Subject: Palletizing robot arm for our line-builder customers

Hello,

We supply handling equipment to builders of packaging lines, who fit it into their own machines. They keep asking for a palletizing robot arm, complete with its stand and a gripper for cartons. We would take 200 a year. We supply the controller and its cabinet ourselves.

The arm must carry 120 kg at the tool flange, gripper included, because some customers will fit grippers of their own. The flange is therefore to be ISO 9409-1-125-6-M10. It must serve pallets with a deck at 150 mm and stacks up to 1.8 m, out to 2.8 m from the turning axis, and sweep at least 300° so that one arm serves an infeed and two pallets. Loads stay level and are only turned in plan. We need 400 cartons an hour.

The cartons measure 400 x 340 x 290 mm and weigh up to 30 kg. Their lids are only tacked shut: they may be pressed on, but not pulled. Cartons arrive on rollers at 60 mm pitch with 25 mm gaps, open at one end, with the 340 mm side across the gaps.

The stand may take 1.5 x 1.5 m of floor, and the whole must weigh under 1,800 kg for our customers' forklifts. It will be bolted down in a dry hall, with 400 V three-phase and air at 6 bar. If power or air fails, neither arm nor carton may drop. The arm must suit a safety assessment to ISO 10218-1, with mechanical end stops.

Our aim is 19,000 euros each, ex works, without the cabinet. We know your foundry and machine shop: there is no budget for permanent metal moulds, and two fitters with a crane will assemble each robot.

Kind regards

---

**Where the wrist has to go**

The loads stay level and turn only in plan, so four driven axes are enough: waist, shoulder, elbow and flange. Six axes would add two drives at the tip, which the price can't bear.

The top layer sets the size. The last carton's underside goes in at about 1,540 mm. The gripper and wrist put the wrist pivot 838 mm above that, at 2,376. At 2.8 m reach, with the shoulder 450 mm ahead of the waist axis and the flange 255 mm ahead of the pivot, the pivot is 2,095 mm out from the shoulder. If the robot stood on the floor, the shoulder would be 710 mm up and the pivot 2,677 mm away. Links of 1,200 and 1,230 mm only span 2,430. I raise the robot on a 760 mm table, which brings the distance down to 2,283. Two links of 1,100 would still fall short.

The table is a welded frame of S235 square tube, 1,200 mm square, with two cross beams under the base. Its top is welded on at 25 mm and milled to 23 afterwards, because welding pulls it out of flat. The feet make it 1,310 mm overall. Sixteen M20 anchors hold it down; it isn't meant to stand free.

**Keeping the load level**

A motor at the wrist pivot could hold the flange level, but it costs a fifth drive and puts its weight at the tip. Two rods and a rocker at the elbow do it by geometry: one parallelogram from the turret's post to the rocker, one from the rocker to the wrist. The front crank is 450 mm long and stays 22° from dead centre at the worst controlled position, where its lever is 450 x sin 22° = 169 mm. With the payload centred under the flange, it and an estimated 45 kg wrist at 255 mm give 413 N m, so the front rod carries about 2.4 kN.

The elbow motor could sit at the shoulder and work through a crank and push rod. That saves 71 kg of motor and reducer at the elbow, or 840 N m at the shoulder with the arm level. It also needs another rod, a crank, pivots and a tail on the forearm. I put the motor at the elbow and let a balancer carry the weight.

**Torque, axis by axis**

Three equal 5.5 kW servos of 35 N m drive the waist, shoulder and elbow, so there is one large motor to buy and stock. Ratings below are the lesser of motor x ratio x 0.8 and the reducer's own.

- Elbow, ratio 141: 165 kg x 9.81 x 1.23 m = 1,990 N m, and about 300 for the forearm. Rated 3,100.
- Shoulder, ratio 171: fully outstretched it would need about 6,200 N m against 4,400 rated. Without help it fails.
- Waist, ratio 35.61 x 102/26 = 140: the payload's inertia is 120 x 3.1² = 1,150 kg m², and I estimate as much again for the arm. The peak of 7,800 N m reaches 85°/s in under half a second.
- Flange, a 1.5 kW servo at ratio 81: 460 N m rated and 200°/s. Its axis is vertical, so it holds no weight.

The choice at the shoulder is a larger drive or a spring. The spring is cheaper and needs no power. Two nested springs, 40 N/mm together, pull on an ear behind the lower arm. At 85° of lean they are compressed 321 mm: 12.8 kN x 0.286 m = 3,670 N m. At 50° they give 1,520. The hard case is then 40 to 50° of lean with the forearm 20° up. At 50°, 3,360 N m from payload and wrist plus about 1,850 from the arm, less 1,520, leaves about 3,700; at 40° it is about the same.

**Castings without metal moulds**

At 200 a year, and without metal moulds, the large pieces are sand castings with 1 to 1.5° of draft on most walls and 3 mm of stock on most machined faces. Base, turret and balancer barrel are ductile iron; the post, which sees little stress, is grey iron. Lower arm, forearm, rocker, rods and wrist housing are A356 aluminium in T6. In iron the lower arm alone would go from an estimated 70 kg to about 185, against both the drives and the forklift.

The turret has one cheek and the arm overhangs from the reducer's own bearings, which saves a second cheek and bearing. Motor and reducer seats at shoulder and elbow are cut in one set-up, so they line up. The five rod pivots and two balancer trunnions share one double-row bearing, 35 x 72 x 27; the rocker and wrist pivots use tapered rollers of the same bore and outside diameter.

Pins are turned and ground from 42CrMo4, waist gears are hobbed and case-hardened, and covers are laser-cut. The gripper is mostly slotted profile and laser-cut plate, which needs no tooling.

**A hole through the waist**

A 300° sweep with cables outside the waist means a large loop that snags. I use a hollow reducer with the motor standing 160 mm off the axis, and a tube of 70 mm bore through the middle. Seven lines are clamped below and above and twist over 700 mm: 170° / 0.7 m = 243° a metre, on torsion cable. Many such cables are rated for only 180°, so cables and hose must be chosen for the higher figure. Beyond the turret, the trunk and the air hose go on in conduit along the arm.

**Stops and power failure**

Every motor has a spring-applied brake. A service board in the base releases each brake through a button of its own, with an enable button held as well. At the waist two 25 mm pins meet at 172°. Polyurethane dampers on the lower arm stop lean and elbow. The levelling linkage is no crash stop, so a safety switch sees when the forearm leaves 10° above to 100° below level, and the cabinet then allows only slow travel and limited torque.

**Getting the carton off without pulling its lid**

Suction would pull on the lids. Side clamps need room on both sides in a closed stack. A fork fits the infeed: five 16 mm tines at 60 mm pitch leave 4.5 mm each side in the gaps. A rubber-faced pad presses from above. I estimate 610 N sideways when the waist brakes hard at full reach, well above its normal ramp. A friction grip should hold twice the force, so the pad must press with 2 x 610 - 0.3 x 294 = 1,132 N. Twin-rod cylinders of 25 mm bore at 3 bar press with 590 N and would hold 0.7 x 590 + 0.3 x 884 = 678 N, too thin a margin against throwing a 30 kg carton; even at the full 6 bar they would give 1,178 N, with next to nothing left for losses. The two on the gripper have 32 mm bores and press with 1,190 N at 3.7 bar. Friction then holds 0.7 x 1,190 + 0.3 x 1,484 = 1,278 N. The fork arms' necks are 54 mm wide, which keeps them at about 35 MPa under that pad; at 42 mm they would see 57. Before the gripper's release the fork and the cartons' lids must be proved at that load. To set down, the fork draws back 350 mm while a fixed plate strips the carton off. Check valves on the pad cylinders keep the pad down if air fails.

**Building and servicing it**

Turret, waist reducer and base are joined upside down, then craned onto the table. Shoulder drive, balancer and lower arm follow. With the arm upright, a jack screw in the balancer runs its rod out, so the eye is pinned without spring force. Forearm, wrist and the gripper's frame are built on the bench, which suits two fitters. Grease plugs lie on both sides of each reducer.

**Check against the brief**

- 120 kg: met on static torque, with estimated link weights; about 3,700 of 4,400 N m at the shoulder is the closest.
- 2.8 m from pallet deck to 1.8 m: met; about 2.9 m at the top layer, though the last stretch there runs slowly.
- Sweep: met, 340° against 300°.
- 400 cartons an hour: to be tested. Two 100° turns take 2.4 s and the fork 1.4 s of the 9 s, before ramps and lifting.
- Carton, 30 kg: to be tested; by the sum the grip holds 1,278 N sideways against 610. Grip, fork and lids are to be proved with the pad at 1,190 N.
- Floor space: met, 1,310 mm square against 1,500.
- Mass: met on an estimate of 1,560 kg against 1,800; to be weighed.
- Flange, 400 V and 6 bar: met, with six M10 threads on a 125 mm circle, four 400 V servos, and a pad that needs 3.7 bar.
- Dry hall: met; motors and plugs are sealed, and only the base is open below.
- Holding on power or air failure, and ISO 10218-1: provided for, to be tested. For the waist's pins and their seats a sum is still missing: before release it must show that they take a full-speed stop, 0.5 x 2,300 x 1.48² = 2,520 J, or they must grow. If power fails in mid-swing, the brake stops the waist hard; the grip is sized to hold 2.1 times that force, and is to be tested in such a stop too.
- Price: not costed; that must be done against the 19,000 euros before release. Sand castings, three equal motors, shared bearings and the spring serve it.

The weak spots are these. The fork needs over 400 mm free behind the carton, so the stacking pattern must leave that side open, and the carton drops 25 to 30 mm. After a full-speed crash the dampers or stop pins are changed and the lugs or pin seats inspected. Leaning back and fully folded, the gripper would strike the turret if turned inward, even when empty: its fork cylinder reaches 660 mm from the flange axis, and the turret's cheek is about 460 mm away. A carton reaches 498 mm, and the turret's nose is about 375 mm away. So the cell's program must keep out of that corner, and the controller needs a limit there, which isn't set yet. The balancer barrel may shrink inside under its lower trunnion; the first castings are to be checked there.

design.py (build123d, millimetres) builds the pieces and their assembly, and ends with product, the parts list, where each made piece names the folder of its shop programs. Its other words: bodies: what moves as one, the first standing still; joins: how the copies of a body hold; joints: a tree, each at 0 in the pose drawn; stops: copies that meet at the end of a range; loops: pins that close a linkage; couples: gears, screws, belts and cables; springs: their two ends; cables: drawn only; order: each copy with the way it comes from, and how far; show: about six seconds of the product at work; stands: false if it is held, hung or bolted down; mounted: what a wall, door or bench holds; carries: the load of its use; yearly: how many are made in a year; spec: the ratings, loads, sizes and flows of such a product; drives: what moves each axis; tools: tool points with their payload; unit: two parts of one bought reducer or screw. Part 1 of 5:

FILE: design.py
"""Four-axis palletizing robot, 120 kg, on its table, with a fork gripper for cartons.

The arm lies in the XZ plane and reaches toward -X. Arm pieces are drawn as seen from the side: X and Y in the
arm's plane, Z out of it ("depth", from the waist axis toward the rods). Heights of base and turret count from the table.
"""

from collections import namedtuple
from functools import cache, partial
from math import acos, asin, atan2, cos, degrees, dist, pi, radians, sin, tan

from build123d import *


def polar(centre, r, angle):
    return (centre[0] + r * cos(radians(angle)), centre[1] + r * sin(radians(angle)))


def swung(at, angle, centre=(0, 0)):
    """A place of a frame that stands at this centre, turned by this angle."""
    return polar(polar(centre, at[0], angle), at[1], angle + 90)


def tangent(a, b):
    """The angle of the normal of the line that runs counter-clockwise from circle a (x, y, r) to circle b."""
    return degrees(atan2(b[1] - a[1], b[0] - a[0]) - acos((a[2] - b[2]) / dist(a[:2], b[:2])))


def ring(d, count, start=0, centre=(0, 0)):
    return [polar(centre, d / 2, start + 360 * k / count) for k in range(count)]


def groups(d, centre=(0, 0)):
    """The twelve screws of a reducer's output: four between each two of its three crankshafts."""
    return [polar(centre, d / 2, 120 * k + a) for k in range(3) for a in (-30, -10, 10, 30)]


def grid(us, vs):
    return [(u, v) for u in us for v in vs]


def both(size, middle=0):
    return (middle - size, middle + size)


# A machined feature. side: the way it opens; at: its places on the two other axes; top, bottom: along its own axis;
# inner: the diameter that is already open, or for a stub the metal round it; fine: a thread's pitch, if not coarse; deep: its drill's depth, if that goes on;
# turn: the angle of its axes about the piece's Z.
Cut = namedtuple("Cut", "kind side at d top bottom inner fine deep turn", defaults=[0, 0, 0, 0])
faced, flat, bored, stub, sunk, slotted, drilled, tapped, reamed, countersunk, threaded = (partial(Cut, kind) for kind in ("face", "flat", "bore", "stub", "sink", "slot", "drill", "tap", "ream", "countersink", "thread"))
# A turned piece: steps (diameter, up to z) from z = 0, outside and inside, and the chamfer on its edges.
Round = namedtuple("Round", "outside inside edge", defaults=[(), 0.5])

O = (0, 0)
PITCH = {3: 0.5, 4: 0.7, 5: 0.8, 6: 1, 8: 1.25, 10: 1.5, 12: 1.75, 16: 2, 20: 2.5}
TAP_DRILL = {3: 2.5, 4: 3.3, 5: 4.2, 6: 5, 8: 6.8, 10: 8.5, 12: 10.2, 16: 14, 20: 17.5}
CLEAR = {3: 3.4, 4: 4.5, 5: 5.5, 6: 6.6, 8: 9, 10: 11, 12: 13.5, 16: 17.5, 20: 22}
HEAD = {3: (5.5, 2.5), 4: (7, 3), 5: (8.5, 4), 6: (10, 5), 8: (13, 6), 10: (16, 8), 12: (18, 10), 16: (24, 14), 20: (30, 17)}  # ISO 4762: head, key
DRAFT, STOCK, LEAD = 1.5, 3, 1  # castings: draft, machining stock; lead-in chamfer of every seat
JIG_HOLE = 9  # for the screws that hold a large casting on the machine's table
PLAY = 0.02  # of a seat (H7) round the spigot of a bought motor or reducer
SLIP = 0.06  # off a pin that slides into its seat
TIGHT, FREE = -0.02, 0.03  # a dowel's hole in the piece that keeps it, and in the piece that it locates
DOWEL_ROOM, DOWEL_LEAD = 1, 0.5  # a dowel beside a spigot or another dowel only clocks its piece, in a radial slot with this room each way and this lead-in
PLUG, PLUG_PITCH, PLUG_L = 12, 1.5, 10  # taper plug DIN 906
BOND_L, LOCK_WASHER = 10, 0.7  # an earth lead's own M6 screw, on a toothed washer
GREASE_WAY = 2  # a recess under each reducer's output joins its plug to the passages through the reducer
GAUGE, GAUGE_DEPTH = 10 + FREE, 16  # each axis is mastered with a pin in two reamed holes


def plug_hole(side, at, face, wall):
    """To fill, vent or drain the room behind this wall."""
    return tapped(side, at, PLUG, face, face - int(side[0] + "1") * (PLUG_L + 3), fine=PLUG_PITCH, deep=wall)


def bond_hole(side, at, face):
    return tapped(side, [at], 6, face, face - int(side[0] + "1") * (BOND_L + 1))


# ---- Axes and pose
TABLE_H, TABLE_TURN = 760, 11
SHOULDER_AT = (-450, 710)
LOWER_ARM, FOREARM = 1200, 1230
LEAN, DROOP = 50, 45  # lower arm forward of upright, forearm below level
LEAN_LIMITS, DROOP_LIMITS, BEND_LIMITS, WAIST_LIMIT = (-40, 85), (-20, 110), (20, 150), 170  # the controller's; bend: the elbow's own angle, 0 when straight
OVERRUN = 2  # from a limit to its buffer
LEAN_STOPS, DROOP_STOPS, BEND_STOPS = [(low - OVERRUN, high + OVERRUN) for low, high in (LEAN_LIMITS, DROOP_LIMITS, BEND_LIMITS)]
REAR_CRANK, FRONT_CRANK = polar(O, 715, 28.5), polar(O, 450, 138)  # the short sides of the two parallelograms
FLANGE_X = -255
POST_PIN = (SHOULDER_AT[0] + REAR_CRANK[0], SHOULDER_AT[1] + REAR_CRANK[1])
TRUNNION = (368, 720)
EAR_PIN = (30, 288)

# ---- Servo motors with brake and absolute encoder: flange 180 (axes 1 to 3) and flange 130 (axis 4)
Servo = namedtuple("Servo", "flange plate spigot pcd screw shaft reach key end_screw body cap seal")
ARM_SERVO = Servo(180, 18, 114.3, 200, 12, 35, 79, 10, 10, 255, 55, 125)
WRIST_SERVO = Servo(130, 12, 110, 145, 8, 22, 55, 6, 6, 185, 50, 115)

# ---- Cycloidal reducers, from the output face inward; their spigots are ground to h7
Reducer = namedtuple("Reducer", "output spigot flange flange_from flange_to case_end length pcd count screw output_pcd output_screw dowel")
SHOULDER_RV = Reducer(290, 328, 370, 40, 78, 120, 140, 349, 16, 12, 236, 16, 12)
ELBOW_RV = Reducer(245, 284, 325, 36, 66, 100, 120, 304, 16, 12, 200, 16, 12)
WRIST_RV = Reducer(140, 190, 222, 22, 42, 68, 80, 206, 12, 8, 100, 10, 8)
WAIST_RV = Reducer(330, 400, 470, 107, 133, 153, 148, 440, 24, 12, 270, 16, 12)
PILOT = 6  # an output stands this deep in what it drives
SHOULDER_RATIO, ELBOW_RATIO, WRIST_RATIO, WAIST_RATIO = 171, 141, 81, 35.61


def case_holes(rv, centre=O):
    return ring(rv.pcd, rv.count, 180 / rv.count, centre)


def output_holes(rv, centre=O):
    return groups(rv.output_pcd, centre) if rv.output_screw > 10 else ring(rv.output_pcd, 6, 15, centre)


def dowel_angle(rv):
    return 180 if rv.output_screw > 10 else 165


def output_dowel(rv, centre=O):
    return [polar(centre, rv.output_pcd / 2, dowel_angle(rv))]


def output_seal(rv):
    return 5 * round((rv.output_pcd - 2 * rv.output_screw - 14) / 5)


def grease_way(rv):
    return output_seal(rv) - 6


def motor_holes(servo, centre=O):
    return ring(servo.pcd, 4, 45, centre)


# ---- Pivots: one bearing size throughout, 35 x 72
JOURNAL, SEAT, COLLAR, LIP = 35, 72, 45, 62
ROW_W, TAPER_W, SEAL_W = 27, 28, 7  # 3207-2RS double row; 33207 tapered roller; shaft seal 45 x 72
SPACER_W, SPACER_FOOT, PIN_HEAD, PIN_SEAT, PIN_GRIP = 8, 60, 6, 30, 46
PIVOT_WASHER = (17, 45, 6)  # DIN 6340; the pins' screws are tightened to 150 N m, 55 kN, which spacer and washer spread to under 50 MPa
PIN_FOOT, PIN_FOOT_H = 70, 12  # of the rocker's pin
NUT_D, NUT_W, NUT_PITCH, NUT_THREAD = 52, 9, 1.5, 15  # a self-locking nut KMK 7 sets the preload of each pair of tapered roller bearings
EYE_R, EYE_W, EYE_LIP, EYE_GAP = 52, 50, 6, 2
CAP_D, CAP_T, CAP_SPIGOT, CAP_PCD = 100, 8, 17, 86


def cap_holes(centre=O):
    return ring(CAP_PCD, 4, 45, centre)


def cap_seat(side, centre, top):
    return tapped(side, cap_holes(centre), 5, top, top - int(side[0] + "1") * 12)


def lug_cuts(side, centre, face, back):
    """A lug that carries a rod's pin on this side, and the pin's screw and washer from behind."""
    out, other = int(side[0] + "1"), "+-"[side[0] == "+"] + side[1]
    return [bored(side, [centre], JOURNAL, face, face - out * PIN_SEAT), drilled(side, [centre], CLEAR[16], face - out * PIN_SEAT, back), sunk(other, [centre], PIVOT_WASHER[1] + 2, back, face - out * PIN_GRIP)]


# ---- End stops of axes 2 and 3: polyurethane blocks on steel plates, which take 2.8 J a cm3 at 40 % of their height and 14 MPa; they are changed after a crash.
# The four dampers lie on the back of the lower arm. At full speed with 120 kg, rotor and weight counted, each has to take:
#   shoulder forward 2050 J (damper and the turret's buffer, 110 kN), back 1050 J (105 kN); elbow folding 700 J (54 kN), stretching 450 J (42 kN).
Block = namedtuple("Block", "width depth height")
BUFFER, FRONT_DAMPER, REAR_DAMPER, ELBOW_DAMPER = Block(64, 84, 22), Block(90, 84, 95), Block(90, 84, 66), Block(70, 55, 85)
BLOCK_PLATE, BLOCK_TAP, BLOCK_DRILL, SEAT_STOCK = 6, 17, 19, 4
Stop = namedtuple("Stop", "block at way depth")  # at: the middle of its seat; way: the angle to which it points; depth: of its middle
FRONT_BUFFER, BUFFER_DEPTH, DAMPER_R = (-678, 612), 78, 241  # the buffer's seat on the turret's nose; the shoulder's dampers pass outside the cheek
SHOULDER_LUG, REAR_BLOCK_FRONT = 62, 107  # the rear damper meets a block on the turret's wall, which the balancer's eye passes
HORN_ROOT, HORN_TIP, HORN_BACK, HORN_FRONT = (135, 60, 40), (215, 128, 20), -20, 120  # the forearm's horn, which meets the stretching damper between the two arms
HORN_CORE, NOSE_CORE = (174, 104), (-630, 580)  # horn and nose are cored out
ROOT_R, FORE_SWEEP, FORE_WAIST = 178, 3500, (-1050, 58.5)  # the forearm's root, the hollow curve of its edges, and where they are closest
FOLD_X, FOLD_DEPTH, FOLD_CHORD, STRETCH_DEPTH, HORN_MIDDLE = -296, 36, 18, 94, 46  # the folding damper meets the forearm's underside; the other the horn, so far up its flank


def block_holes(block):
    return grid(both(block.width / 4), [0])


def on_arm(at, lean):
    """A place on the turret, as the lower arm sees it at this lean."""
    return swung((at[0] - SHOULDER_AT[0], at[1] - SHOULDER_AT[1]), 90 - lean)


def elbow_stop(at, outward, bend, depth, drafted):
    """The damper that meets this place on the forearm at this bend; draft sets the face back, as far as it is at the depth drafted."""
    return Stop(ELBOW_DAMPER, swung(polar(at, ELBOW_DAMPER.height - drafted * tan(radians(DRAFT)), outward), bend, (-LOWER_ARM, 0)), (outward + bend + 180) % 360, depth)


def beside(stop, out, across):
    """A place so far out from a damper's seat and to its left."""
    return swung((out, across), stop.way, stop.at)


def seat_cuts(stop, tip, foot):
    """A damper's seat, milled on the side of its lug from the tip down, and its threads."""
    turn = stop.way - 90
    middle, level = swung(stop.at, -turn)
    left, right = both(stop.block.width / 2 + 14, middle)
    return [flat("-Z", [(left, level), (right, level + 20)], 0, tip, foot, turn=turn), tapped("+Y", [(middle + u, stop.depth) for u, _ in block_holes(stop.block)], 8, level, level - BLOCK_TAP, deep=BLOCK_DRILL, turn=turn)]


FRONT_SEAT = on_arm((FRONT_BUFFER[0] + BUFFER.width / 2 - 3, FRONT_BUFFER[1] + BUFFER.height), LEAN_STOPS[1])[1] + FRONT_DAMPER.height
FRONT_STOP, REAR_STOP = Stop(FRONT_DAMPER, (-DAMPER_R, FRONT_SEAT), -90, BUFFER_DEPTH), Stop(REAR_DAMPER, (-DAMPER_R, FRONT_SEAT + SHOULDER_LUG), 90, BUFFER_DEPTH)
UNDERSIDE, HORN_FLANK = tangent((FORE_WAIST[0], -FORE_WAIST[1] - FORE_SWEEP, -FORE_SWEEP), (0, 0, ROOT_R)), tangent(HORN_ROOT, HORN_TIP)
FOLD_STOP = elbow_stop(swung((ROOT_R, FOLD_X), UNDERSIDE), UNDERSIDE, BEND_STOPS[1], FOLD_DEPTH, FOLD_DEPTH - ELBOW_DAMPER.depth / 2)
STRETCH_STOP = elbow_stop(swung((HORN_ROOT[2], HORN_MIDDLE), HORN_FLANK, HORN_ROOT), HORN_FLANK, BEND_STOPS[0], STRETCH_DEPTH, STRETCH_DEPTH - ELBOW_DAMPER.depth / 2)
ARM_STOPS = [FRONT_STOP, REAR_STOP, FOLD_STOP, STRETCH_STOP]

# ---- Table
TABLE_W, LEG, RAIL, TUBE_WALL, TUBE_R = 1200, 150, 140, 6, 12
TOP_PLATE, TOP_T = 25, 23  # the top as welded on, and milled flat
TOP_EDGE = 1.5  # the chamfer on its cut edges
FOOT_W, FOOT_T, GUSSET, GUSSET_T, CROSS_Y = 260, 20, 150, 10, 250  # two cross beams lie under the base
TOP_HOLE = 320  # the waist's screws, its drain and the harness are reached from below
LEG_AT = (TABLE_W - LEG) / 2
RAIL_AT = (TABLE_W - RAIL) / 2
LEG_L, RAIL_L, CROSS_L = TABLE_H - TOP_T - FOOT_T, TABLE_W - 2 * LEG, TABLE_W - 2 * RAIL
FOOT_CUTS = [drilled("+Z", grid(both(102), both(102)), CLEAR[20], FOOT_T, 0)]  # M20 floor anchors

# ---- Base; its front is -Y, its connector box +Y
BASE_FLANGE, BOLT_SEAT, BASE_FRONT = 28, 35, -366
BASE_BOLTS = grid(both(330), both(205)) + grid(both(230), both(290))
BASE_DOWELS = grid(both(85), [-325])  # one jig reams base and table
BASE_JIG = grid(both(165), both(335))  # holding holes
BELL_R, BELL_H, NECK_R, NECK_H, BASE_WALL = 250, 250, 235, 292, 14
DECK_UNDER, DECK_SEAT = 175, 205  # the deck that carries the waist reducer
BLOCK_X, BLOCK_H = 400, 190
BASE_LUGS, BASE_LUG_H = grid(both(300), [92]), 232  # their threads take eye bolts, or posts that narrow the waist's range
END_FACE, END_MID, END_COVER, END_OPENING = -BLOCK_X - 1, 108, (212, 146), (168, 102)
END_SCREWS = grid((-96, -32, 32, 96), both(63))
STOP_R, STOP_ANGLE, STOP_BOSS_H = 280, 52, 285  # a sleeved pin on the base meets a pin under the turret
STOP_D, STOP_SEAT, STOP_OUT, STOP_SLEEVE = 25, 50, 48, 50  # the pins bear the drive's peak torque; in a crash they bend, and are changed
STOP_BOSS_R, STOP_RIB_R, STOP_CORE_R = 40, 45, 24  # both bosses are stronger than their pins; the base's stands on a hollow rib
STOP_PIN = Round([(STOP_D + 0.04, STOP_SEAT + STOP_OUT)], edge=1)
STOP_PIN_CUTS = [countersunk("+Z", [O], 8.08, STOP_SEAT + STOP_OUT, STOP_SEAT + STOP_OUT - 7)]  # a centre hole
BASE_STOP, WAIST_GAUGE = polar(O, STOP_R, STOP_ANGLE), polar(O, NECK_R + 10, STOP_ANGLE)
BOX_X, BOX_Y, BOX_H = 130, 520, 180
BOX_REAR, BOX_SIDE, BOX_MID, SIDE_Y = BOX_Y + 3, BOX_X + 3, 100, 435  # cover faces
REAR_OPENING, SIDE_OPENING, HAND_HOLE = (204, 114), (112, 112), (60, 100)
HAND_HOLE_AT = (325, -20)
COVER_T, CONNECTOR_T = 3, 5
PLATE_SCREWS = grid((-113, 0, 113), both(66))
SIDE_SCREWS = grid(both(62), both(62))
HAND_SCREWS = grid(both(40), both(62))
POWER_SOCKET, SIGNAL_SOCKET, AIR_INLET, EARTH_STUD = (-20, 27), (-43, -27), (70, -27), (78, 27)
POWER_L, SIGNAL_L = 130, 83  # screw pitch of heavy-duty housings, sizes 24 B and 10 B
BOARD_W, BOARD_T, STANDOFF = 100, 1.6, 12
BOARD_HOLES = grid(both(45), both(45))
BRAKE_PLUG, CELL_PLUG, CELL_AT = (-12, 39), (26, 39), (0, -32)
CELL_PEGS = [(CELL_AT[0] + 23.24 * s, CELL_AT[1] - 6 * s) for s in (1, -1)]  # of the AA holder
BUTTONS, ENABLE_BUTTON, FINGER_HOLE = grid((-33, -11, 11, 33), [0]), (40, -30), 16  # the brake release buttons lie sunk behind membranes in the side cover
FINGER_HOLES = [(x, -y) for x, y in (*BUTTONS, ENABLE_BUTTON)]
SOCKET_ROWS = 32
CLAMP_PITCH, CLAMP_H, CONDUIT_D, WRIST_CONDUIT_D = 76, 32, 40, 28
CLAMP_EARS, CLAMP_EAR = 16, 9  # across a conduit clamp's ears, and from its bore to their screw
HARNESS_CLAMP_Y, BOX_CEILING, CEILING_PAD = 330, BOX_H - BASE_WALL, 6
# Two split clamps, in the base and on the turret, squeeze a rubber insert with a hole for each line; the lines twist only between them
GRIP_PITCH, GRIP_W, GRIP_H, GRIP_GAP, GRIP_RECESS, INSERT_D = 66, 30, 66, 1, 10, 54
WAIST_LINES = {  # diameter, and place in the inserts
    "trunk": (20, (12, 5)), "air": (10, (14, -14)), "waist power": (14, (-5, 17)), "waist encoder": (8, (1, -16)),
    "shoulder power": (14, (-16, 3)), "shoulder encoder": (8, (-11, -15)), "earth": (4, (-20, -9)),
}
DRAIN_H = 228  # empties the trough round the reducer
WAIST_DRAIN, BASE_BOND = (0, -80), (75, 170)
TUBE_D, TUBE_BORE, TUBE_FOOT, TUBE_TOP = 80, 70, 184, 445  # the cable way through the waist
BASE_CUTS = [
    flat("-Z", [(-415, -385), (415, BOX_Y + 15)], 0, -STOCK, 0),
    flat("-Z", [(-130, -395), (130, BASE_FRONT)], 0, 0, BASE_FLANGE + 1),
    flat("-Z", [(-110, -395), (110, -345)], 0, 0, 10),
    sunk("-Z", output_holes(WAIST_RV), 26, DECK_UNDER - STOCK, DECK_UNDER),
    reamed("-Z", BASE_DOWELS, 12 + FREE, 0, 18),
    plug_hole("-Z", [WAIST_DRAIN], DECK_UNDER - STOCK, DECK_SEAT - DECK_UNDER + STOCK),
    bond_hole("-Z", BASE_BOND, DECK_UNDER - STOCK),
    tapped("-Z", grid(both(GRIP_PITCH / 2), [HARNESS_CLAMP_Y]), 6, BOX_CEILING - CEILING_PAD, BOX_CEILING - CEILING_PAD + 11),
    faced("+Z", [O], 2 * NECK_R + 6, NECK_H + STOCK, NECK_H, 420),
    bored("+Z", [O], WAIST_RV.output + PLAY, DECK_SEAT + PILOT, DECK_SEAT, TUBE_BORE),
    faced("+Z", [O], grease_way(WAIST_RV), DECK_SEAT, DECK_SEAT - GREASE_WAY, TUBE_BORE),
    bored("+Z", [O], TUBE_D, DECK_SEAT - GREASE_WAY, TUBE_FOOT, TUBE_BORE),
    faced("+Z", [BASE_STOP], 2 * STOP_BOSS_R + 6, STOP_BOSS_H + STOCK, STOP_BOSS_H),
    reamed("+Z", [BASE_STOP], STOP_D, STOP_BOSS_H, STOP_BOSS_H - STOP_SEAT, deep=STOP_SEAT),
    reamed("+Z", [WAIST_GAUGE], GAUGE, STOP_BOSS_H, STOP_BOSS_H - GAUGE_DEPTH),
    tapped("+Z", BASE_LUGS, 20, BASE_LUG_H, BASE_LUG_H - 34),
    sunk("+Z", BASE_BOLTS, 40, BOLT_SEAT + STOCK, BOLT_SEAT),
    drilled("+Z", BASE_BOLTS, CLEAR[20], BOLT_SEAT, 0),
    drilled("+Z", output_holes(WAIST_RV), CLEAR[16], DECK_SEAT, DECK_UNDER),
    slotted("+Z", output_dowel(WAIST_RV), WAIST_RV.dowel + FREE, DECK_SEAT, DECK_SEAT - 16),
    tapped("+Z", [(HAND_HOLE_AT[0] + u, HAND_HOLE_AT[1] + v) for u, v in HAND_SCREWS], 5, BLOCK_H, BLOCK_H - 9),
    drilled("+Z", BASE_JIG, JIG_HOLE, BASE_FLANGE, -STOCK),
    tapped("+Y", [(u, BOX_MID + v) for u, v in PLATE_SCREWS], 5, BOX_REAR, BOX_REAR - 11),
    tapped("+X", [(SIDE_Y + u, BOX_MID + v) for u, v in SIDE_SCREWS], 5, BOX_SIDE, BOX_SIDE - 11),
    tapped("-X", [(u, END_MID + v) for u, v in END_SCREWS], 5, END_FACE, END_FACE + 9),
    plug_hole("-Y", [(0, DRAIN_H)], -BELL_R - 5, 45),
]

# ---- Waist drive: pinion, centre gear, hollow reducer
MODULE, PINION_Z, CENTRE_Z, BACKLASH = 2.5, 26, 102, 0.12
WAIST_MOTOR_ANGLE = 75
WAIST_MOTOR_AT = polar(O, MODULE * (PINION_Z + CENTRE_Z) / 2, WAIST_MOTOR_ANGLE)
FLOOR_UNDER, FLOOR_TOP, FLOOR_R = DECK_SEAT + WAIST_RV.flange_to, 398, 270
CEILING, GEAR_CASE_TOP, WAIST_MOTOR_H = 414, 442, 460
GEAR_FOOT, GEAR_W, PINION_W, SLEEVE_FLANGE = 379, 28, 28, 150
GEAR_SCREWS = ring(130, 6)
HUB_BEARING, HUB_SEAL = (100, 125, 13), (TUBE_D, 100, 10)  # 6820; shaft seal
HUB_SHOULDER, HUB_RELIEF = CEILING + HUB_BEARING[2] + 0.5, 118  # the bearing floats, for the reducer locates the gear; a relief clears its inner ring
HUB_SEAL_FOOT = HUB_SHOULDER + 1.5
CENTRE_GEAR = Round([(MODULE * (CENTRE_Z + 2), GEAR_W), (107, CEILING - GEAR_FOOT), (HUB_BEARING[0] + 0.02, CEILING + HUB_BEARING[2] - 1 - GEAR_FOOT)], [(SLEEVE_FLANGE, 3), (86, CEILING + HUB_BEARING[2] - 1 - GEAR_FOOT)])
CENTRE_GEAR_CUTS = [drilled("+Z", GEAR_SCREWS, CLEAR[8], GEAR_W, 3), countersunk("+Z", GEAR_SCREWS, 17.92, GEAR_W, GEAR_W - 8.96)]
PINION = Round([(MODULE * (PINION_Z + 2), PINION_W), (54, ARM_SERVO.reach)], [(ARM_SERVO.shaft + 0.02, ARM_SERVO.reach)])
PINION_WASHER = Round([(48, 5)], [(CLEAR[10], 5)])
CABLE_TUBE = Round([(TUBE_D + 0.09, 24), (TUBE_D, TUBE_TOP - TUBE_FOOT)], [(TUBE_BORE, TUBE_TOP - TUBE_FOOT)], 1)

# ---- Lower arm; the elbow lies along -X
ARM_BACK, ARM_PARTING, ARM_FRONT, ARM_WALL = 122, 148, 300, 13
ARM_OUTPUT = ARM_BACK + PILOT
ELBOW = (-LOWER_ARM, 0)
HUB_R, HUB_FRONT, RECESS_R, HEAD_R, HEAD_FRONT, DISH_R = 170, 245, 150, 164, 198, 144
ARM_FLOOR, ARM_SCREW_SEAT = 163, 153
EAR_R, EAR_BACK, EAR_FRONT = 58, 176, 245
CONE_FRONT = 198
LUG_TIPS = [stop.depth - stop.block.depth / 2 - 1 for stop in ARM_STOPS]  # of the dampers' lugs
LUG_FLOOR, FOLD_RIBS = 165, both(27)  # the two large lugs are hollow; the floor is thickened under the shoulder's, and two ribs run under the folding stop's
WARNING_PLATE, WARNING_AT = (95, 50), (-630, 218)  # on the arm's front flank: along it, and in depth
ARM_HOLLOWS = [(-330, 514, 400), (-850, 706, 600)]
ARM_CLAMPS = [(-182, 0), (-757, 0)]
ARM_PAD = ARM_FRONT + 3
SPARE_HOLES = grid([*[x for x, _ in ARM_CLAMPS], -485], (60, 82))  # for the user's own hoses
SHOULDER_FILL, ELBOW_FILL = (30, 20), polar(ELBOW, 68, 300)
SHOULDER_GAUGE, GAUGE_LEAN = (-40, 268), 5  # lines up with the lower arm so far forward
ELBOW_GAUGE_R, ELBOW_GAUGE_ANGLE, GAUGE_DROOP = 200, -17, 45  # lines up with the lower arm upright and the forearm so far below level
ARM_JIG = grid((-675, -565, -420, -345), [0])  # holding holes


def clamp_holes(centres):
    return [(x, y + v) for x, y in centres for v in both(CLAMP_PITCH / 2)]


def output_cuts(rv, centre):
    return [
        faced("-Z", [centre], rv.output + 32, ARM_BACK - STOCK, ARM_BACK, rv.output - 20),
        bored("-Z", [centre], rv.output + PLAY, ARM_BACK, ARM_OUTPUT),
        faced("-Z", [centre], grease_way(rv), ARM_OUTPUT, ARM_OUTPUT + GREASE_WAY),
        drilled("-Z", output_holes(rv, centre), CLEAR[16], ARM_OUTPUT, ARM_FLOOR),
        slotted("-Z", output_dowel(rv, centre), rv.dowel + FREE, ARM_OUTPUT, ARM_OUTPUT + 16),
        sunk("+Z", output_holes(rv, centre), 31, ARM_FLOOR + 3, ARM_SCREW_SEAT),
    ]


LOWER_ARM_CUTS = [
    *output_cuts(SHOULDER_RV, O),
    *output_cuts(ELBOW_RV, ELBOW),
    faced("-Z", [EAR_PIN], 104, EAR_BACK - STOCK, EAR_BACK),
    *lug_cuts("-Z", EAR_PIN, EAR_BACK, EAR_FRONT + STOCK),
    faced("+Z", [EAR_PIN], 110, EAR_FRONT + STOCK, EAR_FRONT),
    bored("+Z", [EAR_PIN], SEAT, EAR_FRONT, EAR_FRONT - CAP_SPIGOT - 1),
    cap_seat("+Z", EAR_PIN, EAR_FRONT),
    faced("+Z", [ELBOW], 112, CONE_FRONT + STOCK, CONE_FRONT),
    bored("+Z", [ELBOW], PIN_FOOT, CONE_FRONT, CONE_FRONT - PIN_FOOT_H),
    tapped("+Z", [ELBOW], 16, CONE_FRONT - PIN_FOOT_H, CONE_FRONT - 55),
    tapped("+Z", clamp_holes(ARM_CLAMPS) + SPARE_HOLES, 6, ARM_PAD, ARM_PAD - 12),
    sunk("+Z", [ELBOW_FILL], 22, CONE_FRONT - 10, ARM_FLOOR),
    plug_hole("+Z", [SHOULDER_FILL, ELBOW_FILL], ARM_FLOOR, ARM_FLOOR - ARM_OUTPUT),
    reamed("+Z", [SHOULDER_GAUGE], GAUGE, EAR_FRONT - 9, EAR_BACK + 17),
    reamed("-Z", [polar(ELBOW, ELBOW_GAUGE_R, ELBOW_GAUGE_ANGLE)], GAUGE, ARM_BACK + 4, ARM_BACK + 4 + GAUGE_DEPTH),
    *[cut for stop, tip in zip(ARM_STOPS, LUG_TIPS) for cut in seat_cuts(stop, tip, stop.depth + stop.block.depth / 2 + 0.5)],
    drilled("+Z", ARM_JIG, JIG_HOLE, ARM_BACK + 4 + ARM_WALL, ARM_BACK),
]

# ---- Balancer; X runs from the trunnions toward the lower arm
BALANCER_Z = 154
BARREL_R, BARREL_BORE, BARREL_REAR, BARREL_FRONT, BARREL_FLANGE = 108, 194, -280, 395, 32
SQUARE, HEAD_T, HEAD_SPIGOT, STUB_FROM = 220, 40, 8, 118
HEAD_SCREWS, BARREL_VENTS = grid(both(86), both(86)), [(-75, 0), (130, 0)]
ROD_D, ROD_L, EYE_NECK, PISTON_T = 40, 648, 85, 20  # the rod pulls a plate against two nested springs
SPRING_PILOT = 10  # each end of each spring is centred so deep
ROD_GUIDE_D, ROD_GUIDE_L, ROD_GUIDE_SEAT, ROD_GUIDE_OUT = 104, 250, 96, 4  # it holds two bushes far apart and steadies the inner spring
BUSH_D, BUSH_L, WIPER_W, GREASE_ROOM, NIPPLE_AT = 50, 25, 7, 45, (36, 0)  # the nipple fills the room between the bushes
EAR_AT = polar(SHOULDER_AT, dist(O, EAR_PIN), degrees(atan2(EAR_PIN[1], EAR_PIN[0])) + LEAN - 90)
BALANCER_L, BALANCER_ANGLE = dist(TRUNNION, EAR_AT), degrees(atan2(EAR_AT[1] - TRUNNION[1], EAR_AT[0] - TRUNNION[0]))
PISTON_X = BALANCER_L - EYE_NECK - ROD_L
SPRING_SEAT = HEAD_T + HEAD_SPIGOT - SPRING_PILOT  # from the head's face
SPRING_END = BARREL_FRONT + HEAD_T - SPRING_SEAT
Spring = namedtuple("Spring", "wire outside coils free start")
SPRINGS = {"outer": Spring(19, 184, 11.5, 640, PISTON_X), "inner": Spring(14, 136, 15, 630, PISTON_X + SPRING_PILOT)}  # 40 N/mm together; wound opposite ways and greased
BARREL_CUTS = [
    faced("+X", [O], 310, BARREL_FRONT + STOCK, BARREL_FRONT, BARREL_BORE - 10),
    bored("+X", [O], BARREL_BORE + 4, BARREL_FRONT, BARREL_FRONT - HEAD_SPIGOT - 2, BARREL_BORE),
    tapped("+X", HEAD_SCREWS, 12, BARREL_FRONT + STOCK, BARREL_FRONT - BARREL_FLANGE - 3),
    faced("-X", [O], 112, BARREL_REAR - 3 - STOCK, BARREL_REAR - 3, 60),
    bored("-X", [O], SEAT, BARREL_REAR - 3, BARREL_REAR + 22, 64),
    cap_seat("-X", O, BARREL_REAR - 3),
    *[drilled(s, BARREL_VENTS, JIG_HOLE, k * BARREL_R, k * (BARREL_BORE / 2 - 1)) for s, k in (("+Z", 1), ("-Z", -1))],
    *[cut for s, k in (("+Z", 1), ("-Z", -1)) for cut in (faced(s, [O], 56, k * (STUB_FROM + ROW_W + STOCK), k * (STUB_FROM + ROW_W)), stub(s, [O], JOURNAL, k * (STUB_FROM + ROW_W), k * STUB_FROM, 56))],
]
BALANCER_HEAD_CUTS = [
    stub("+Z", [O], BARREL_BORE + 3.8, HEAD_T + HEAD_SPIGOT, HEAD_T, 316),
    faced("+Z", [O], SPRINGS["outer"].outside + 2, HEAD_T + HEAD_SPIGOT, SPRING_SEAT),
    bored("+Z", [O], ROD_GUIDE_SEAT, SPRING_SEAT, 0),
    drilled("+Z", HEAD_SCREWS, CLEAR[12], HEAD_T, 0),
]
ROD_GUIDE = Round([(ROD_GUIDE_SEAT + 0.09, ROD_GUIDE_OUT + SPRING_SEAT), (ROD_GUIDE_D, ROD_GUIDE_L)], [(BUSH_D, WIPER_W + BUSH_L), (GREASE_ROOM, ROD_GUIDE_L - BUSH_L), (BUSH_D, ROD_GUIDE_L)], 1)
CROSS_HOLE = WIPER_W + BUSH_L + 4  # the head shuts its outer end
ROD_GUIDE_CUTS = [tapped("-Z", [NIPPLE_AT], 6, 0, 8, deep=CROSS_HOLE), drilled("+X", [(0, CROSS_HOLE)], 4, ROD_GUIDE_SEAT / 2, ROD_D / 2)]
ROD_BUSH = Round([(BUSH_D + 0.08, BUSH_L)], [(ROD_D + 0.16, BUSH_L)])  # pressed in, its bore closes by 0.07
BUSH_GROOVE = (3, 1)  # leads the grease along the rod, and what is too much on to the springs
PISTON_PILOTS = [(spring.outside - 2 * spring.wire - 2, PISTON_T + k * SPRING_PILOT) for k, spring in enumerate(SPRINGS.values(), 1)]
PISTON = Round([(188, PISTON_T), *PISTON_PILOTS], [(CLEAR[20], PISTON_T), (ROD_D + 0.1, PISTON_T + 2 * SPRING_PILOT)], 1)
BALANCER_ROD_CUTS = [tapped("+Z", [O], 20, ROD_L, ROD_L - 40), tapped("-Z", [O], 20, 0, 40)]
EYE_AXIS = EAR_BACK - EYE_GAP - BALANCER_Z  # the rod's axis, from the eye's lipped face


def eye_cuts(side, centre, cored):
    """The seat of a rod's bearing, which opens to this side of an eye that stands on Z = 0."""
    top, way = (EYE_W, -1) if side == "+Z" else (0, 1)
    return [bored(side, [centre], SEAT, top, top + way * (EYE_W - EYE_LIP), cored), cap_seat(side, centre, top)]


BALANCER_EYE_CUTS = [  # the rod's ground end seats on the neck's milled face
    faced("+Z", [O], LIP, EYE_W, -1), *eye_cuts("+Z", O, LIP), flat("+X", [(-42, -10), (42, EYE_W + 10)], 0, EYE_NECK + STOCK, EYE_NECK), tapped("+X", [(0, EYE_AXIS)], 20, EYE_NECK, EYE_NECK - 30),
]
# A jack screw in the barrel's rear cap meets the spring plate's screw. With the arm upright it runs the rod out by 7.5 against 1.6 kN and holds the springs,
# so that the eye's pin goes in and out unloaded; in work it stands back, 6 clear of the rod's innermost place, under its lock nut
JACK, JACK_L, JACK_OUT, JACK_NUT = 20, 55, 12, 10
JACK_PLATE = Round([(SEAT - 0.15, CAP_SPIGOT), (CAP_D, CAP_SPIGOT + CAP_T)], edge=0.8)
HOUSING_D, HOUSING_FLANGE, HOUSING_L = 95, 160, 38
HOUSING_SCREWS = ring(130, 4, 70)
FLOAT = 0.3  # of each trunnion's bearing in its housing
TRUNNION_HOUSING = Round([(HOUSING_D - 0.08, HOUSING_L), (HOUSING_FLANGE, HOUSING_L + 12), (70, HOUSING_L + 22)], [(SEAT, ROW_W + FLOAT), (LIP, ROW_W + 3)], 1)
TRUNNION_HOUSING_CUTS = [drilled("+Z", HOUSING_SCREWS, CLEAR[8], HOUSING_L + 12, HOUSING_L), sunk("+Z", HOUSING_SCREWS, 15, HOUSING_L + 12, HOUSING_L + 6)]
HOUSING_SEAT = STUB_FROM + HOUSING_L

# ---- Turret and post
WALL_BACK, WALL_FRONT, CHEEK_R = 0, 30, 192
TURRET_PARTING = (WALL_BACK + WALL_FRONT) / 2
CHEEK_FRONT, CHEEK_BACK = ARM_OUTPUT - SHOULDER_RV.flange_to, -110
POST_SEAT, POST_BACK, POST_FRONT, POST_LUG, LUG_T = 275, 279, 307, 243, 48
POST_SCREWS = [(-125, 364), (135, 364), (-30, 420), (232, 478)]
POST_DOWELS = [(-128, 418), (180, 425)]  # one jig reams post and turret
POST_HOLE, POST_CLAMP, BRACKET_CLAMP = (265, 690), (275, 500), (-98, 487)
BRACKET_SCREWS = [(-65, 438), (-5, 445)]
BRACKET_T, TIE_HOLES = 8, grid(both(9, BRACKET_CLAMP[0]), [567])
BUFFER_FRONT = BUFFER_DEPTH + BUFFER.depth / 2 + 1
NOSE_BACK, STRUT_FRONT = -36, 112  # the nose and its strut reach under the whole buffer
REAR_BLOCK = [swung(beside(REAR_STOP, REAR_DAMPER.height - (BUFFER_DEPTH - REAR_DAMPER.depth / 2 - TURRET_PARTING) * tan(radians(DRAFT)), v), LEAN_STOPS[0] - 90, SHOULDER_AT) for v in both(REAR_DAMPER.width / 2 + 4)]
LIFTING_EYE, LIFTING_HOLE = (SHOULDER_AT[0], 960), 22  # for a shackle of 3 t
NAME_PLATE, NAME_PLATE_AT, NAME_PLATE_T = (110, 58), (220, 590), 1
NAME_PLATE_SCREWS = grid(both(49, NAME_PLATE_AT[0]), both(23, NAME_PLATE_AT[1]))
FLOOR_CLAMP, FLOOR_CLAMP_H = (212, -60), 485  # all lines stay behind the wall, where the balancer does not swing
RELIEF_H, RELIEF_DEPTH, RELIEF_POST = 472, -4, (22, 17)  # the strain relief over the cable tube, on two posts
RELIEF_SEAT = RELIEF_DEPTH - GRIP_H / 2
FLOOR_JIG = grid(both(178), both(178))  # holding holes
MOTOR_SEAT = (WAIST_MOTOR_AT[0], -WAIST_MOTOR_AT[1])
WAIST_FILL, SHOULDER_VENT, TURRET_BOND = (-120, 110), polar(SHOULDER_AT, 112, 90), (-110, -70)


def over_base(at):
    """The place on the turret's floor that stands over this place of the base when the arm points to the base's front."""
    return at[::-1]


def trunnion_cuts(side, seat, inside):
    out = int(side[0] + "1")
    return [faced(side, [TRUNNION], HOUSING_FLANGE + 10, seat + out * STOCK, seat, 80), bored(side, [TRUNNION], HOUSING_D, seat, inside, 84), tapped(side, [(TRUNNION[0] + u, TRUNNION[1] + out * v) for u, v in HOUSING_SCREWS], 8, seat, seat - out * 16)]


TURRET_STOP = over_base(polar(O, STOP_R, STOP_ANGLE + 180))
TURRET_CUTS = [
    flat("-Y", [(-285, -285), (285, 290)], 0, FLOOR_UNDER - STOCK, FLOOR_UNDER),
    bored("-Y", [O], WAIST_RV.spigot + PLAY, FLOOR_UNDER, FLOOR_UNDER + 23, WAIST_RV.spigot - 6),
    bored("-Y", [O], HUB_BEARING[1], CEILING, HUB_SHOULDER, 80),
    faced("-Y", [O], HUB_RELIEF, HUB_SHOULDER, HUB_SEAL_FOOT, 80),
    bored("-Y", [O], HUB_SEAL[1], HUB_SEAL_FOOT, HUB_SEAL_FOOT + HUB_SEAL[2], 80),
    faced("-Y", [O], TUBE_D + 6, HUB_SEAL_FOOT + HUB_SEAL[2], GEAR_CASE_TOP + 1, 80),
    reamed("-Y", [TURRET_STOP], STOP_D, FLOOR_UNDER, FLOOR_UNDER + STOP_SEAT, deep=STOP_SEAT),
    reamed("-Y", [over_base(WAIST_GAUGE)], GAUGE, FLOOR_UNDER, FLOOR_TOP + 1),
    tapped("-Y", case_holes(WAIST_RV), 12, FLOOR_UNDER, FLOOR_UNDER + 26),
    flat("+Y", [(MOTOR_SEAT[0] + v, MOTOR_SEAT[1] + v) for v in both(98)], 0, WAIST_MOTOR_H + STOCK, WAIST_MOTOR_H),
    bored("+Y", [MOTOR_SEAT], ARM_SERVO.spigot + PLAY, WAIST_MOTOR_H, WAIST_MOTOR_H - 14, 106),
    tapped("+Y", motor_holes(ARM_SERVO, MOTOR_SEAT), 12, WAIST_MOTOR_H, WAIST_MOTOR_H - 24),
    drilled("+Y", FLOOR_JIG, JIG_HOLE, FLOOR_TOP, FLOOR_UNDER - STOCK),
    tapped("+Y", [(FRONT_BUFFER[0] + u, BUFFER_DEPTH) for u, _ in block_holes(BUFFER)], 8, FRONT_BUFFER[1], FRONT_BUFFER[1] - BLOCK_TAP),
    tapped("+Y", [(FLOOR_CLAMP[0], FLOOR_CLAMP[1] + v) for v in both(CLAMP_PITCH / 2)], 6, FLOOR_CLAMP_H, FLOOR_CLAMP_H - 12),
    plug_hole("+Y", [WAIST_FILL], GEAR_CASE_TOP, GEAR_CASE_TOP - CEILING + 1),
    bond_hole("+Y", TURRET_BOND, GEAR_CASE_TOP),
    faced("+Z", [SHOULDER_AT], SHOULDER_RV.flange + 8, CHEEK_FRONT + STOCK, CHEEK_FRONT, 310),
    bored("+Z", [SHOULDER_AT], SHOULDER_RV.spigot + PLAY, CHEEK_FRONT, ARM_OUTPUT - SHOULDER_RV.case_end - 2, SHOULDER_RV.spigot - 6),
    tapped("+Z", case_holes(SHOULDER_RV, SHOULDER_AT), 12, CHEEK_FRONT, CHEEK_FRONT - 26),
    flat("+Z", [(FRONT_BUFFER[0] - 56, FRONT_BUFFER[1]), (FRONT_BUFFER[0] + 54, FRONT_BUFFER[1] + 20)], 0, BUFFER_FRONT, BUFFER_FRONT - BUFFER.depth - 2),
    tapped("+Z", grid(both(GRIP_PITCH / 2), [RELIEF_H]), 6, RELIEF_SEAT, RELIEF_SEAT - RELIEF_POST[1]),
    reamed("+Z", [swung(SHOULDER_GAUGE, GAUGE_LEAN - 90, SHOULDER_AT)], GAUGE, REAR_BLOCK_FRONT, REAR_BLOCK_FRONT - GAUGE_DEPTH),
    drilled("+Z", [LIFTING_EYE], LIFTING_HOLE, WALL_FRONT - 2, WALL_BACK),
    flat("+Z", [(-170, 325), (320, 520)], 0, POST_SEAT + STOCK, POST_SEAT),
    tapped("+Z", POST_SCREWS, 16, POST_SEAT, POST_SEAT - 29),
    reamed("+Z", POST_DOWELS, 12 + TIGHT, POST_SEAT, POST_SEAT - 20),
    faced("-Z", [SHOULDER_AT], 270, CHEEK_BACK - STOCK, CHEEK_BACK, 100),
    bored("-Z", [SHOULDER_AT], ARM_SERVO.spigot + PLAY, CHEEK_BACK, CHEEK_BACK + 26, 106),
    tapped("-Z", motor_holes(ARM_SERVO, SHOULDER_AT), 12, CHEEK_BACK, CHEEK_BACK + 24),
    plug_hole("-Z", [SHOULDER_VENT], CHEEK_BACK, 58),
    *trunnion_cuts("-Z", BALANCER_Z - HOUSING_SEAT, WALL_FRONT + 1),
]
POST_SCREW_SEAT = POST_SEAT + 16
POST_CUTS = [
    flat("-Z", [(-170, 325), (320, 520)], 0, POST_SEAT - STOCK, POST_SEAT),
    reamed("-Z", POST_DOWELS, 12 + FREE, POST_SEAT - STOCK, POST_FRONT + 1),
    faced("+Z", [POST_PIN], 112, POST_LUG + STOCK, POST_LUG),
    *lug_cuts("+Z", POST_PIN, POST_LUG, POST_LUG - LUG_T),
    *trunnion_cuts("+Z", BALANCER_Z + HOUSING_SEAT, POST_BACK - 1),
    sunk("+Z", POST_SCREWS, 26, POST_FRONT + 6, POST_SCREW_SEAT),
    drilled("+Z", POST_SCREWS, CLEAR[16], POST_SCREW_SEAT, POST_SEAT - STOCK),
    drilled("+Z", [POST_HOLE], JIG_HOLE, POST_FRONT, POST_BACK),
    tapped("+Z", clamp_holes([POST_CLAMP]) + BRACKET_SCREWS, 6, POST_FRONT, POST_FRONT - 12),
    tapped("+Z", NAME_PLATE_SCREWS, 3, POST_FRONT, POST_FRONT - 7),
]
BRACKET_CUTS = [tapped("+Z", clamp_holes([BRACKET_CLAMP]), 6, BRACKET_T, 0), drilled("+Z", BRACKET_SCREWS + TIE_HOLES, CLEAR[6], BRACKET_T, 0)]

# ---- Forearm; the wrist lies along -X
FORE_SIDE, FORE_WALL, TIP_R = ARM_OUTPUT - ELBOW_RV.flange_to, 12, 58
TIP, FORE_SKIN = (-FOREARM, 0), FORE_SIDE - 2
FORE_HOLES, TOP_HOLES, TOP_HOLE_D = [(-812, 70), (-920, 60)], (-1005, -1105), 54
ROOT_CLAMP, TIP_CLAMP = (-190, 105), (-1040, 0)
FORE_JIG = [(-420, -92), (-760, 45)]  # holding holes
ELBOW_PLUGS, FOREARM_BOND = grid([0], both(108)), (-108, 38)
ELBOW_GAUGE = polar(O, ELBOW_GAUGE_R, ELBOW_GAUGE_ANGLE - 90 - GAUGE_DROOP)
# The tip's buffers meet the wrist's bridge 20 degrees and more before the front rod's dead centres. They and the rods are no crash stop: a safety switch in the bridge
# sees a land on the tip, and off that land the cabinet allows axes 2 and 3 only 15 degrees a second (17 J) and 400 N m more than the load needs (9 MPa), or it drops the brakes.
TIP_BUFFER_D, TIP_BUFFER_H = 30, 15
SAFE_DROOP, LAND_R, LAND_W = (-10, 100), 67, 30  # from full speed the brakes need 7 degrees
SWITCH_D, SWITCH_PITCH, SWITCH_L, SWITCH_GAP = 18, 1, 60, 3
OFF_LAND_R, OFF_LAND_W, OFF_LAND_ARC = 54, 40, 30  # a pocket at the land's upper end keeps the forearm's top out of the switch's range
LOWER_BUFFER, UPPER_BUFFER = (-42, -60), (62, 76)  # their seats, from the tip; the lower one lies inside the wrist's fork
TIP_SEAT = FORE_SIDE - TAPER_W - SEAL_W - 1  # seats of the wrist pivot

FOREARM_CUTS = [
    faced("+Z", [O], 2 * ROOT_R - 10, FORE_SIDE + STOCK, FORE_SIDE, 270),
    bored("+Z", [O], ELBOW_RV.spigot + PLAY, FORE_SIDE, ARM_OUTPUT - ELBOW_RV.case_end - 2, ELBOW_RV.spigot - 6),
    tapped("+Z", case_holes(ELBOW_RV), 12, FORE_SIDE, FORE_SIDE - 28),
    faced("+Z", [TIP], 2 * TIP_R - 6, FORE_SIDE + STOCK, FORE_SIDE, 50),
    bored("+Z", [TIP], SEAT, FORE_SIDE, TIP_SEAT, LIP),
    drilled("+Z", FORE_JIG, JIG_HOLE, FORE_SKIN, 0),
    drilled("-Z", FORE_JIG, JIG_HOLE, -FORE_SKIN, 0),
    *[reamed(s, [ELBOW_GAUGE], GAUGE, k * FORE_SKIN, k * (FORE_SIDE - GAUGE_DEPTH)) for s, k in (("+Z", 1), ("-Z", -1))],
    *[tapped("-X", [(y, 0)], 8, TIP[0] + x, TIP[0] + x + 18) for x, y in (LOWER_BUFFER, UPPER_BUFFER)],
    faced("-Z", [O], 256, -FORE_SIDE - STOCK, -FORE_SIDE, 100),
    bored("-Z", [O], ARM_SERVO.spigot + PLAY, -FORE_SIDE, -FORE_SIDE + 36, 106),
    tapped("-Z", motor_holes(ARM_SERVO), 12, -FORE_SIDE, -FORE_SIDE + 20),
    plug_hole("-Z", ELBOW_PLUGS, -FORE_SIDE, 36),
    bond_hole("-Z", FOREARM_BOND, -FORE_SIDE),
    faced("-Z", [TIP], 2 * TIP_R - 6, -FORE_SIDE - STOCK, -FORE_SIDE, 50),
    bored("-Z", [TIP], SEAT, -FORE_SIDE, -TIP_SEAT, LIP),
    tapped("-Z", clamp_holes([TIP_CLAMP]) + grid(both(CLAMP_PITCH / 2, ROOT_CLAMP[0]), ROOT_CLAMP[1:]), 6, -FORE_SIDE - 3, -FORE_SIDE + 9, deep=FORE_WALL + 6),
]

# ---- Rocker and tie rods
FRAME_BACK, FRAME_FRONT, ROCKER_HUB_R = 220, 258, 58
ROCKER_BACK, ROCKER_FRONT, FRONT_LUG, FRONT_BOSS = CONE_FRONT + 1, 300, 187, 295
ROCKER_ROWS = (CONE_FRONT + SPACER_W, ROCKER_FRONT - CAP_SPIGOT - TAPER_W)  # two tapered roller bearings
ROCKER_JIG = [(485, 296), (66, 38), (-258, 305)]  # holding holes
CHORD_PAD, CHORD_HOLES = FRAME_FRONT + 1.5, grid((84, 108), [312])
CHORD_CLAMP = (-30, 334, (FRAME_BACK + FRAME_FRONT) / 2)  # holds the conduit over the elbow
ROCKER_CUTS = [
    flat("+Z", [(CHORD_CLAMP[0] - 64, CHORD_CLAMP[1]), (CHORD_CLAMP[0] + 64, CHORD_CLAMP[1] + 20)], 0, CHORD_PAD, FRAME_BACK - 1),
    tapped("+Y", grid(both(CLAMP_PITCH / 2, CHORD_CLAMP[0]), CHORD_CLAMP[2:]), 6, CHORD_CLAMP[1], CHORD_CLAMP[1] - 12),
    faced("+Z", [O], 2 * ROCKER_HUB_R + 4, ROCKER_FRONT + STOCK, ROCKER_FRONT, 50),
    bored("+Z", [O], SEAT, ROCKER_FRONT, ROCKER_ROWS[1], LIP),
    cap_seat("+Z", O, ROCKER_FRONT),
    faced("+Z", [REAR_CRANK], 2 * EYE_R + 8, FRAME_FRONT + 1, POST_LUG),
    *lug_cuts("+Z", REAR_CRANK, POST_LUG, POST_LUG - LUG_T),
    drilled("+Z", ROCKER_JIG, JIG_HOLE, FRAME_FRONT, FRAME_BACK),
    tapped("+Z", CHORD_HOLES, 6, CHORD_PAD, CHORD_PAD - 12),
    faced("-Z", [O], 2 * ROCKER_HUB_R + 4, ROCKER_BACK - STOCK, ROCKER_BACK, 50),
    bored("-Z", [O], SEAT, ROCKER_BACK, ROCKER_ROWS[0] + TAPER_W, LIP),
    faced("-Z", [FRONT_CRANK], 104, FRONT_LUG - STOCK, FRONT_LUG),
    *lug_cuts("-Z", FRONT_CRANK, FRONT_LUG, FRONT_BOSS),
]
SHANK_W, SHANK_T = 44, {"rear": 34, "front": 46}  # the front rod buckles at 70 kN; the elbow's peak torque could put 38 on it
ROD_LAYOUT = {"rear": (LOWER_ARM, EYE_W - SHANK_T["rear"] / 2, "+Z"), "front": (FOREARM, EYE_W / 2, "-Z")}  # length, the shank's middle, the side of the upper cap


def rod_cuts(which):
    length, middle, upper = ROD_LAYOUT[which]
    eyes = [O, (length, 0)]
    faces = [cut for s, z, k in (("+Z", EYE_W, 1), ("-Z", 0, -1)) for cut in (faced(s, eyes, 2 * EYE_R + 4, z + k * STOCK, z, 50), faced(s, eyes, LIP, z, z - k * (EYE_LIP + 1), 54))]
    return [*faces, *eye_cuts("+Z", O, 54), *eye_cuts(upper, (length, 0), 54), drilled("+Z", grid(both(length / 2 - 82, length / 2), [0]), JIG_HOLE, middle + 7, middle - 7)]


PIVOT_PIN = Round([(JOURNAL - SLIP, PIN_SEAT - 2 + SPACER_W), (JOURNAL, PIN_SEAT - 2 + SPACER_W + ROW_W), (COLLAR, PIN_SEAT - 2 + SPACER_W + ROW_W + PIN_HEAD)])
PIVOT_PIN_CUTS = [tapped("-Z", [O], 16, 0, 32)]
PIVOT_SPACER = Round([(SPACER_FOOT, SPACER_W - 2), (COLLAR, SPACER_W)], [(JOURNAL + 0.1, SPACER_W)])
EYE_CAP = Round([(SEAT - 0.15, CAP_SPIGOT), (CAP_D, CAP_SPIGOT + CAP_T)], [(LIP + 2, CAP_SPIGOT)], 0.8)
EYE_CAP_CUTS = [
    drilled("+Z", cap_holes(), CLEAR[5], CAP_SPIGOT + CAP_T, CAP_SPIGOT), countersunk("+Z", cap_holes(), 11.2, CAP_SPIGOT + CAP_T, CAP_SPIGOT + CAP_T - 5.6),
    drilled("+Z", [O], CLEAR[5], CAP_SPIGOT + CAP_T, CAP_SPIGOT + CAP_T - 3),
]
JACK_PLATE_CUTS = [*EYE_CAP_CUTS[:2], tapped("+Z", [O], JACK, CAP_SPIGOT + CAP_T, 0)]
ROCKER_PIN_FOOT, ROCKER_NUT = CONE_FRONT - PIN_FOOT_H, ROCKER_ROWS[1] + TAPER_W
ROCKER_PIN_L = ROCKER_NUT + NUT_W + 2 - ROCKER_PIN_FOOT
ROCKER_PIN = Round([(PIN_FOOT - SLIP, PIN_FOOT_H), (COLLAR, PIN_FOOT_H + SPACER_W), (JOURNAL, ROCKER_PIN_L)], [(CLEAR[16], ROCKER_PIN_L - 16), (26, ROCKER_PIN_L)])
ROCKER_PIN_THREAD = threaded("+Z", [O], JOURNAL, ROCKER_PIN_L, ROCKER_PIN_L - NUT_THREAD, fine=NUT_PITCH)

# ---- Wrist, from its pivot
FORK_INNER, FORK_NEAR, FORK_FAR, HORN_LUG = 78, 122, -113, 133
CUP_R, WRIST_UNDER, WRIST_SEAT, WRIST_MOTOR_H = 110, -165, -186, -85
WRIST_OUTPUT = WRIST_SEAT - WRIST_RV.flange_to
FLANGE_AXIS = (FLANGE_X, 0)
SHAFT_HEAD, SHAFT_HEAD_T, WRIST_NUT = 90, 10, FORK_FAR - 2
SHAFT_END = WRIST_NUT - NUT_W - 2
SHAFT_SCREWS = ring(68, 4, 0)
WRIST_CLAMP = (-135, -86)
WRIST_FILL, WRIST_BOND = (FLANGE_X - 77, 0), (-190, -120)
RIB_HOLES, PANEL_HOLES = grid((-105, -85), [-8]), grid((-240, -210), [-100])  # for the user's own hoses
WRIST_JIG = [(-62, 0), (-318, 170)]  # holding holes
WRIST_CUTS = [
    faced("-Y", [FLANGE_AXIS], WRIST_RV.flange + 10, WRIST_SEAT - STOCK, WRIST_SEAT, 176),
    bored("-Y", [FLANGE_AXIS], WRIST_RV.spigot + PLAY, WRIST_SEAT, WRIST_OUTPUT + WRIST_RV.case_end + 2, WRIST_RV.spigot - 6),
    tapped("-Y", case_holes(WRIST_RV, FLANGE_AXIS), 8, WRIST_SEAT, WRIST_SEAT + 18),
    faced("+Y", [FLANGE_AXIS], 176, WRIST_MOTOR_H + STOCK, WRIST_MOTOR_H, 100),
    bored("+Y", [FLANGE_AXIS], WRIST_SERVO.spigot + PLAY, WRIST_MOTOR_H, WRIST_MOTOR_H - 28, 102),
    tapped("+Y", motor_holes(WRIST_SERVO, FLANGE_AXIS), 8, WRIST_MOTOR_H, WRIST_MOTOR_H - 15),
    plug_hole("+Y", [WRIST_FILL], WRIST_MOTOR_H, 29),
    reamed("-X", [(WRIST_SEAT + 14, 0)], GAUGE, FLANGE_X - WRIST_RV.flange / 2 - 2, FLANGE_X - WRIST_RV.pcd / 2),  # a gauge with two pins joins it to the hole in the tool flange's rim
    tapped("+X", [O], SWITCH_D, -LAND_R - 2, -114, fine=SWITCH_PITCH),
    tapped("+Z", RIB_HOLES, 6, FORK_NEAR, FORK_NEAR - 12),
    tapped("+Z", PANEL_HOLES, 6, FORK_NEAR - 10, FORK_NEAR - 22),
    bored("+Z", [O], SHAFT_HEAD, FORK_NEAR, FORK_NEAR - SHAFT_HEAD_T),
    bored("+Z", [O], COLLAR, FORK_NEAR - SHAFT_HEAD_T, FORK_INNER - 1),
    tapped("+Z", SHAFT_SCREWS, 6, FORK_NEAR - SHAFT_HEAD_T, FORK_NEAR - SHAFT_HEAD_T - 15),
    faced("+Z", [FRONT_CRANK], 104, HORN_LUG + STOCK, HORN_LUG),
    *lug_cuts("+Z", FRONT_CRANK, HORN_LUG, FORK_INNER),
    bored("-Z", [O], COLLAR, FORK_FAR, -FORK_INNER + 1),
    drilled("+Z", WRIST_JIG, JIG_HOLE, FORK_NEAR, FORK_INNER),
    drilled("-Z", WRIST_JIG[:1], JIG_HOLE, FORK_FAR, -FORK_INNER),
    tapped("-Z", clamp_holes([WRIST_CLAMP]), 6, FORK_FAR, FORK_FAR + 12),
    bond_hole("-Z", WRIST_BOND, FORK_FAR),
]
SHAFT_L = FORK_NEAR - SHAFT_END  # shaft and sleeve of the wrist pivot
WRIST_SHAFT = Round([(JOURNAL, TIP_SEAT + TAPER_W - SHAFT_END), (COLLAR - SLIP, SHAFT_L - SHAFT_HEAD_T), (SHAFT_HEAD - 0.2, SHAFT_L)])
WRIST_SHAFT_THREAD = threaded("-Z", [O], JOURNAL, 0, NUT_THREAD, fine=NUT_PITCH)
WRIST_SHAFT_CUTS = [
    countersunk("-Z", [O], 8.08, 0, 7), tapped("+Z", [O], 8, SHAFT_L, SHAFT_L - 16),  # a centre hole, and a thread for a puller
    drilled("+Z", SHAFT_SCREWS, CLEAR[6], SHAFT_L, SHAFT_L - SHAFT_HEAD_T), countersunk("+Z", SHAFT_SCREWS, 13.44, SHAFT_L, SHAFT_L - 6.72),
]
SLEEVE_L = -WRIST_NUT - TIP_SEAT - TAPER_W  # it slides in the far wall, between nut and bearing
WRIST_SLEEVE = Round([(COLLAR - SLIP, SLEEVE_L)], [(JOURNAL + SLIP, SLEEVE_L)])
TOOL_T, TOOL_RECESS, TOOL_HOLES, TOOL_DOWEL = 18, 6, ring(125, 6, 30), ring(125, 1)  # ISO 9409-1-125-6-M10
TOOL_FLANGE = Round([(160, TOOL_T + PILOT)], [(80, TOOL_RECESS), (0, TOOL_T - GREASE_WAY), (grease_way(WRIST_RV), TOOL_T), (WRIST_RV.output + SLIP, TOOL_T + PILOT)], 0.8)
TOOL_FLANGE_CUTS = [
    sunk("-Z", output_holes(WRIST_RV), 17, 0, 11), drilled("-Z", output_holes(WRIST_RV), CLEAR[10], 11, TOOL_T),
    tapped("-Z", TOOL_HOLES, 10, 0, TOOL_T), reamed("-Z", TOOL_DOWEL, 10, 0, 10),
    slotted("+Z", ring(WRIST_RV.output_pcd, 1), WRIST_RV.dowel + FREE, TOOL_T, TOOL_T - 8, turn=dowel_angle(WRIST_RV)),
    plug_hole("-Z", [O], TOOL_RECESS, TOOL_T), reamed("-X", [(0, TOOL_T / 2)], GAUGE, -80, -70),
]

# ---- Gripper, from the tool flange's face; the fork draws back along +X
GRIPPER_TURN = 15
PROFILE, SLOT_LIP = 40, 4.3  # slotted profile 40 x 40, slot 8
MOUNT_T, CROSS_X, CROSS_BAR_L, BEAM_Y, BEAM_FROM, BEAM_TO = 10, 135, 400, 180, -345, 415
CROSS_Z = -MOUNT_T - PROFILE / 2
BEAM_Z = CROSS_Z - PROFILE
BEAM_UNDER = BEAM_Z - PROFILE / 2
MOUNT_SCREWS = grid(both(CROSS_X), both(85))
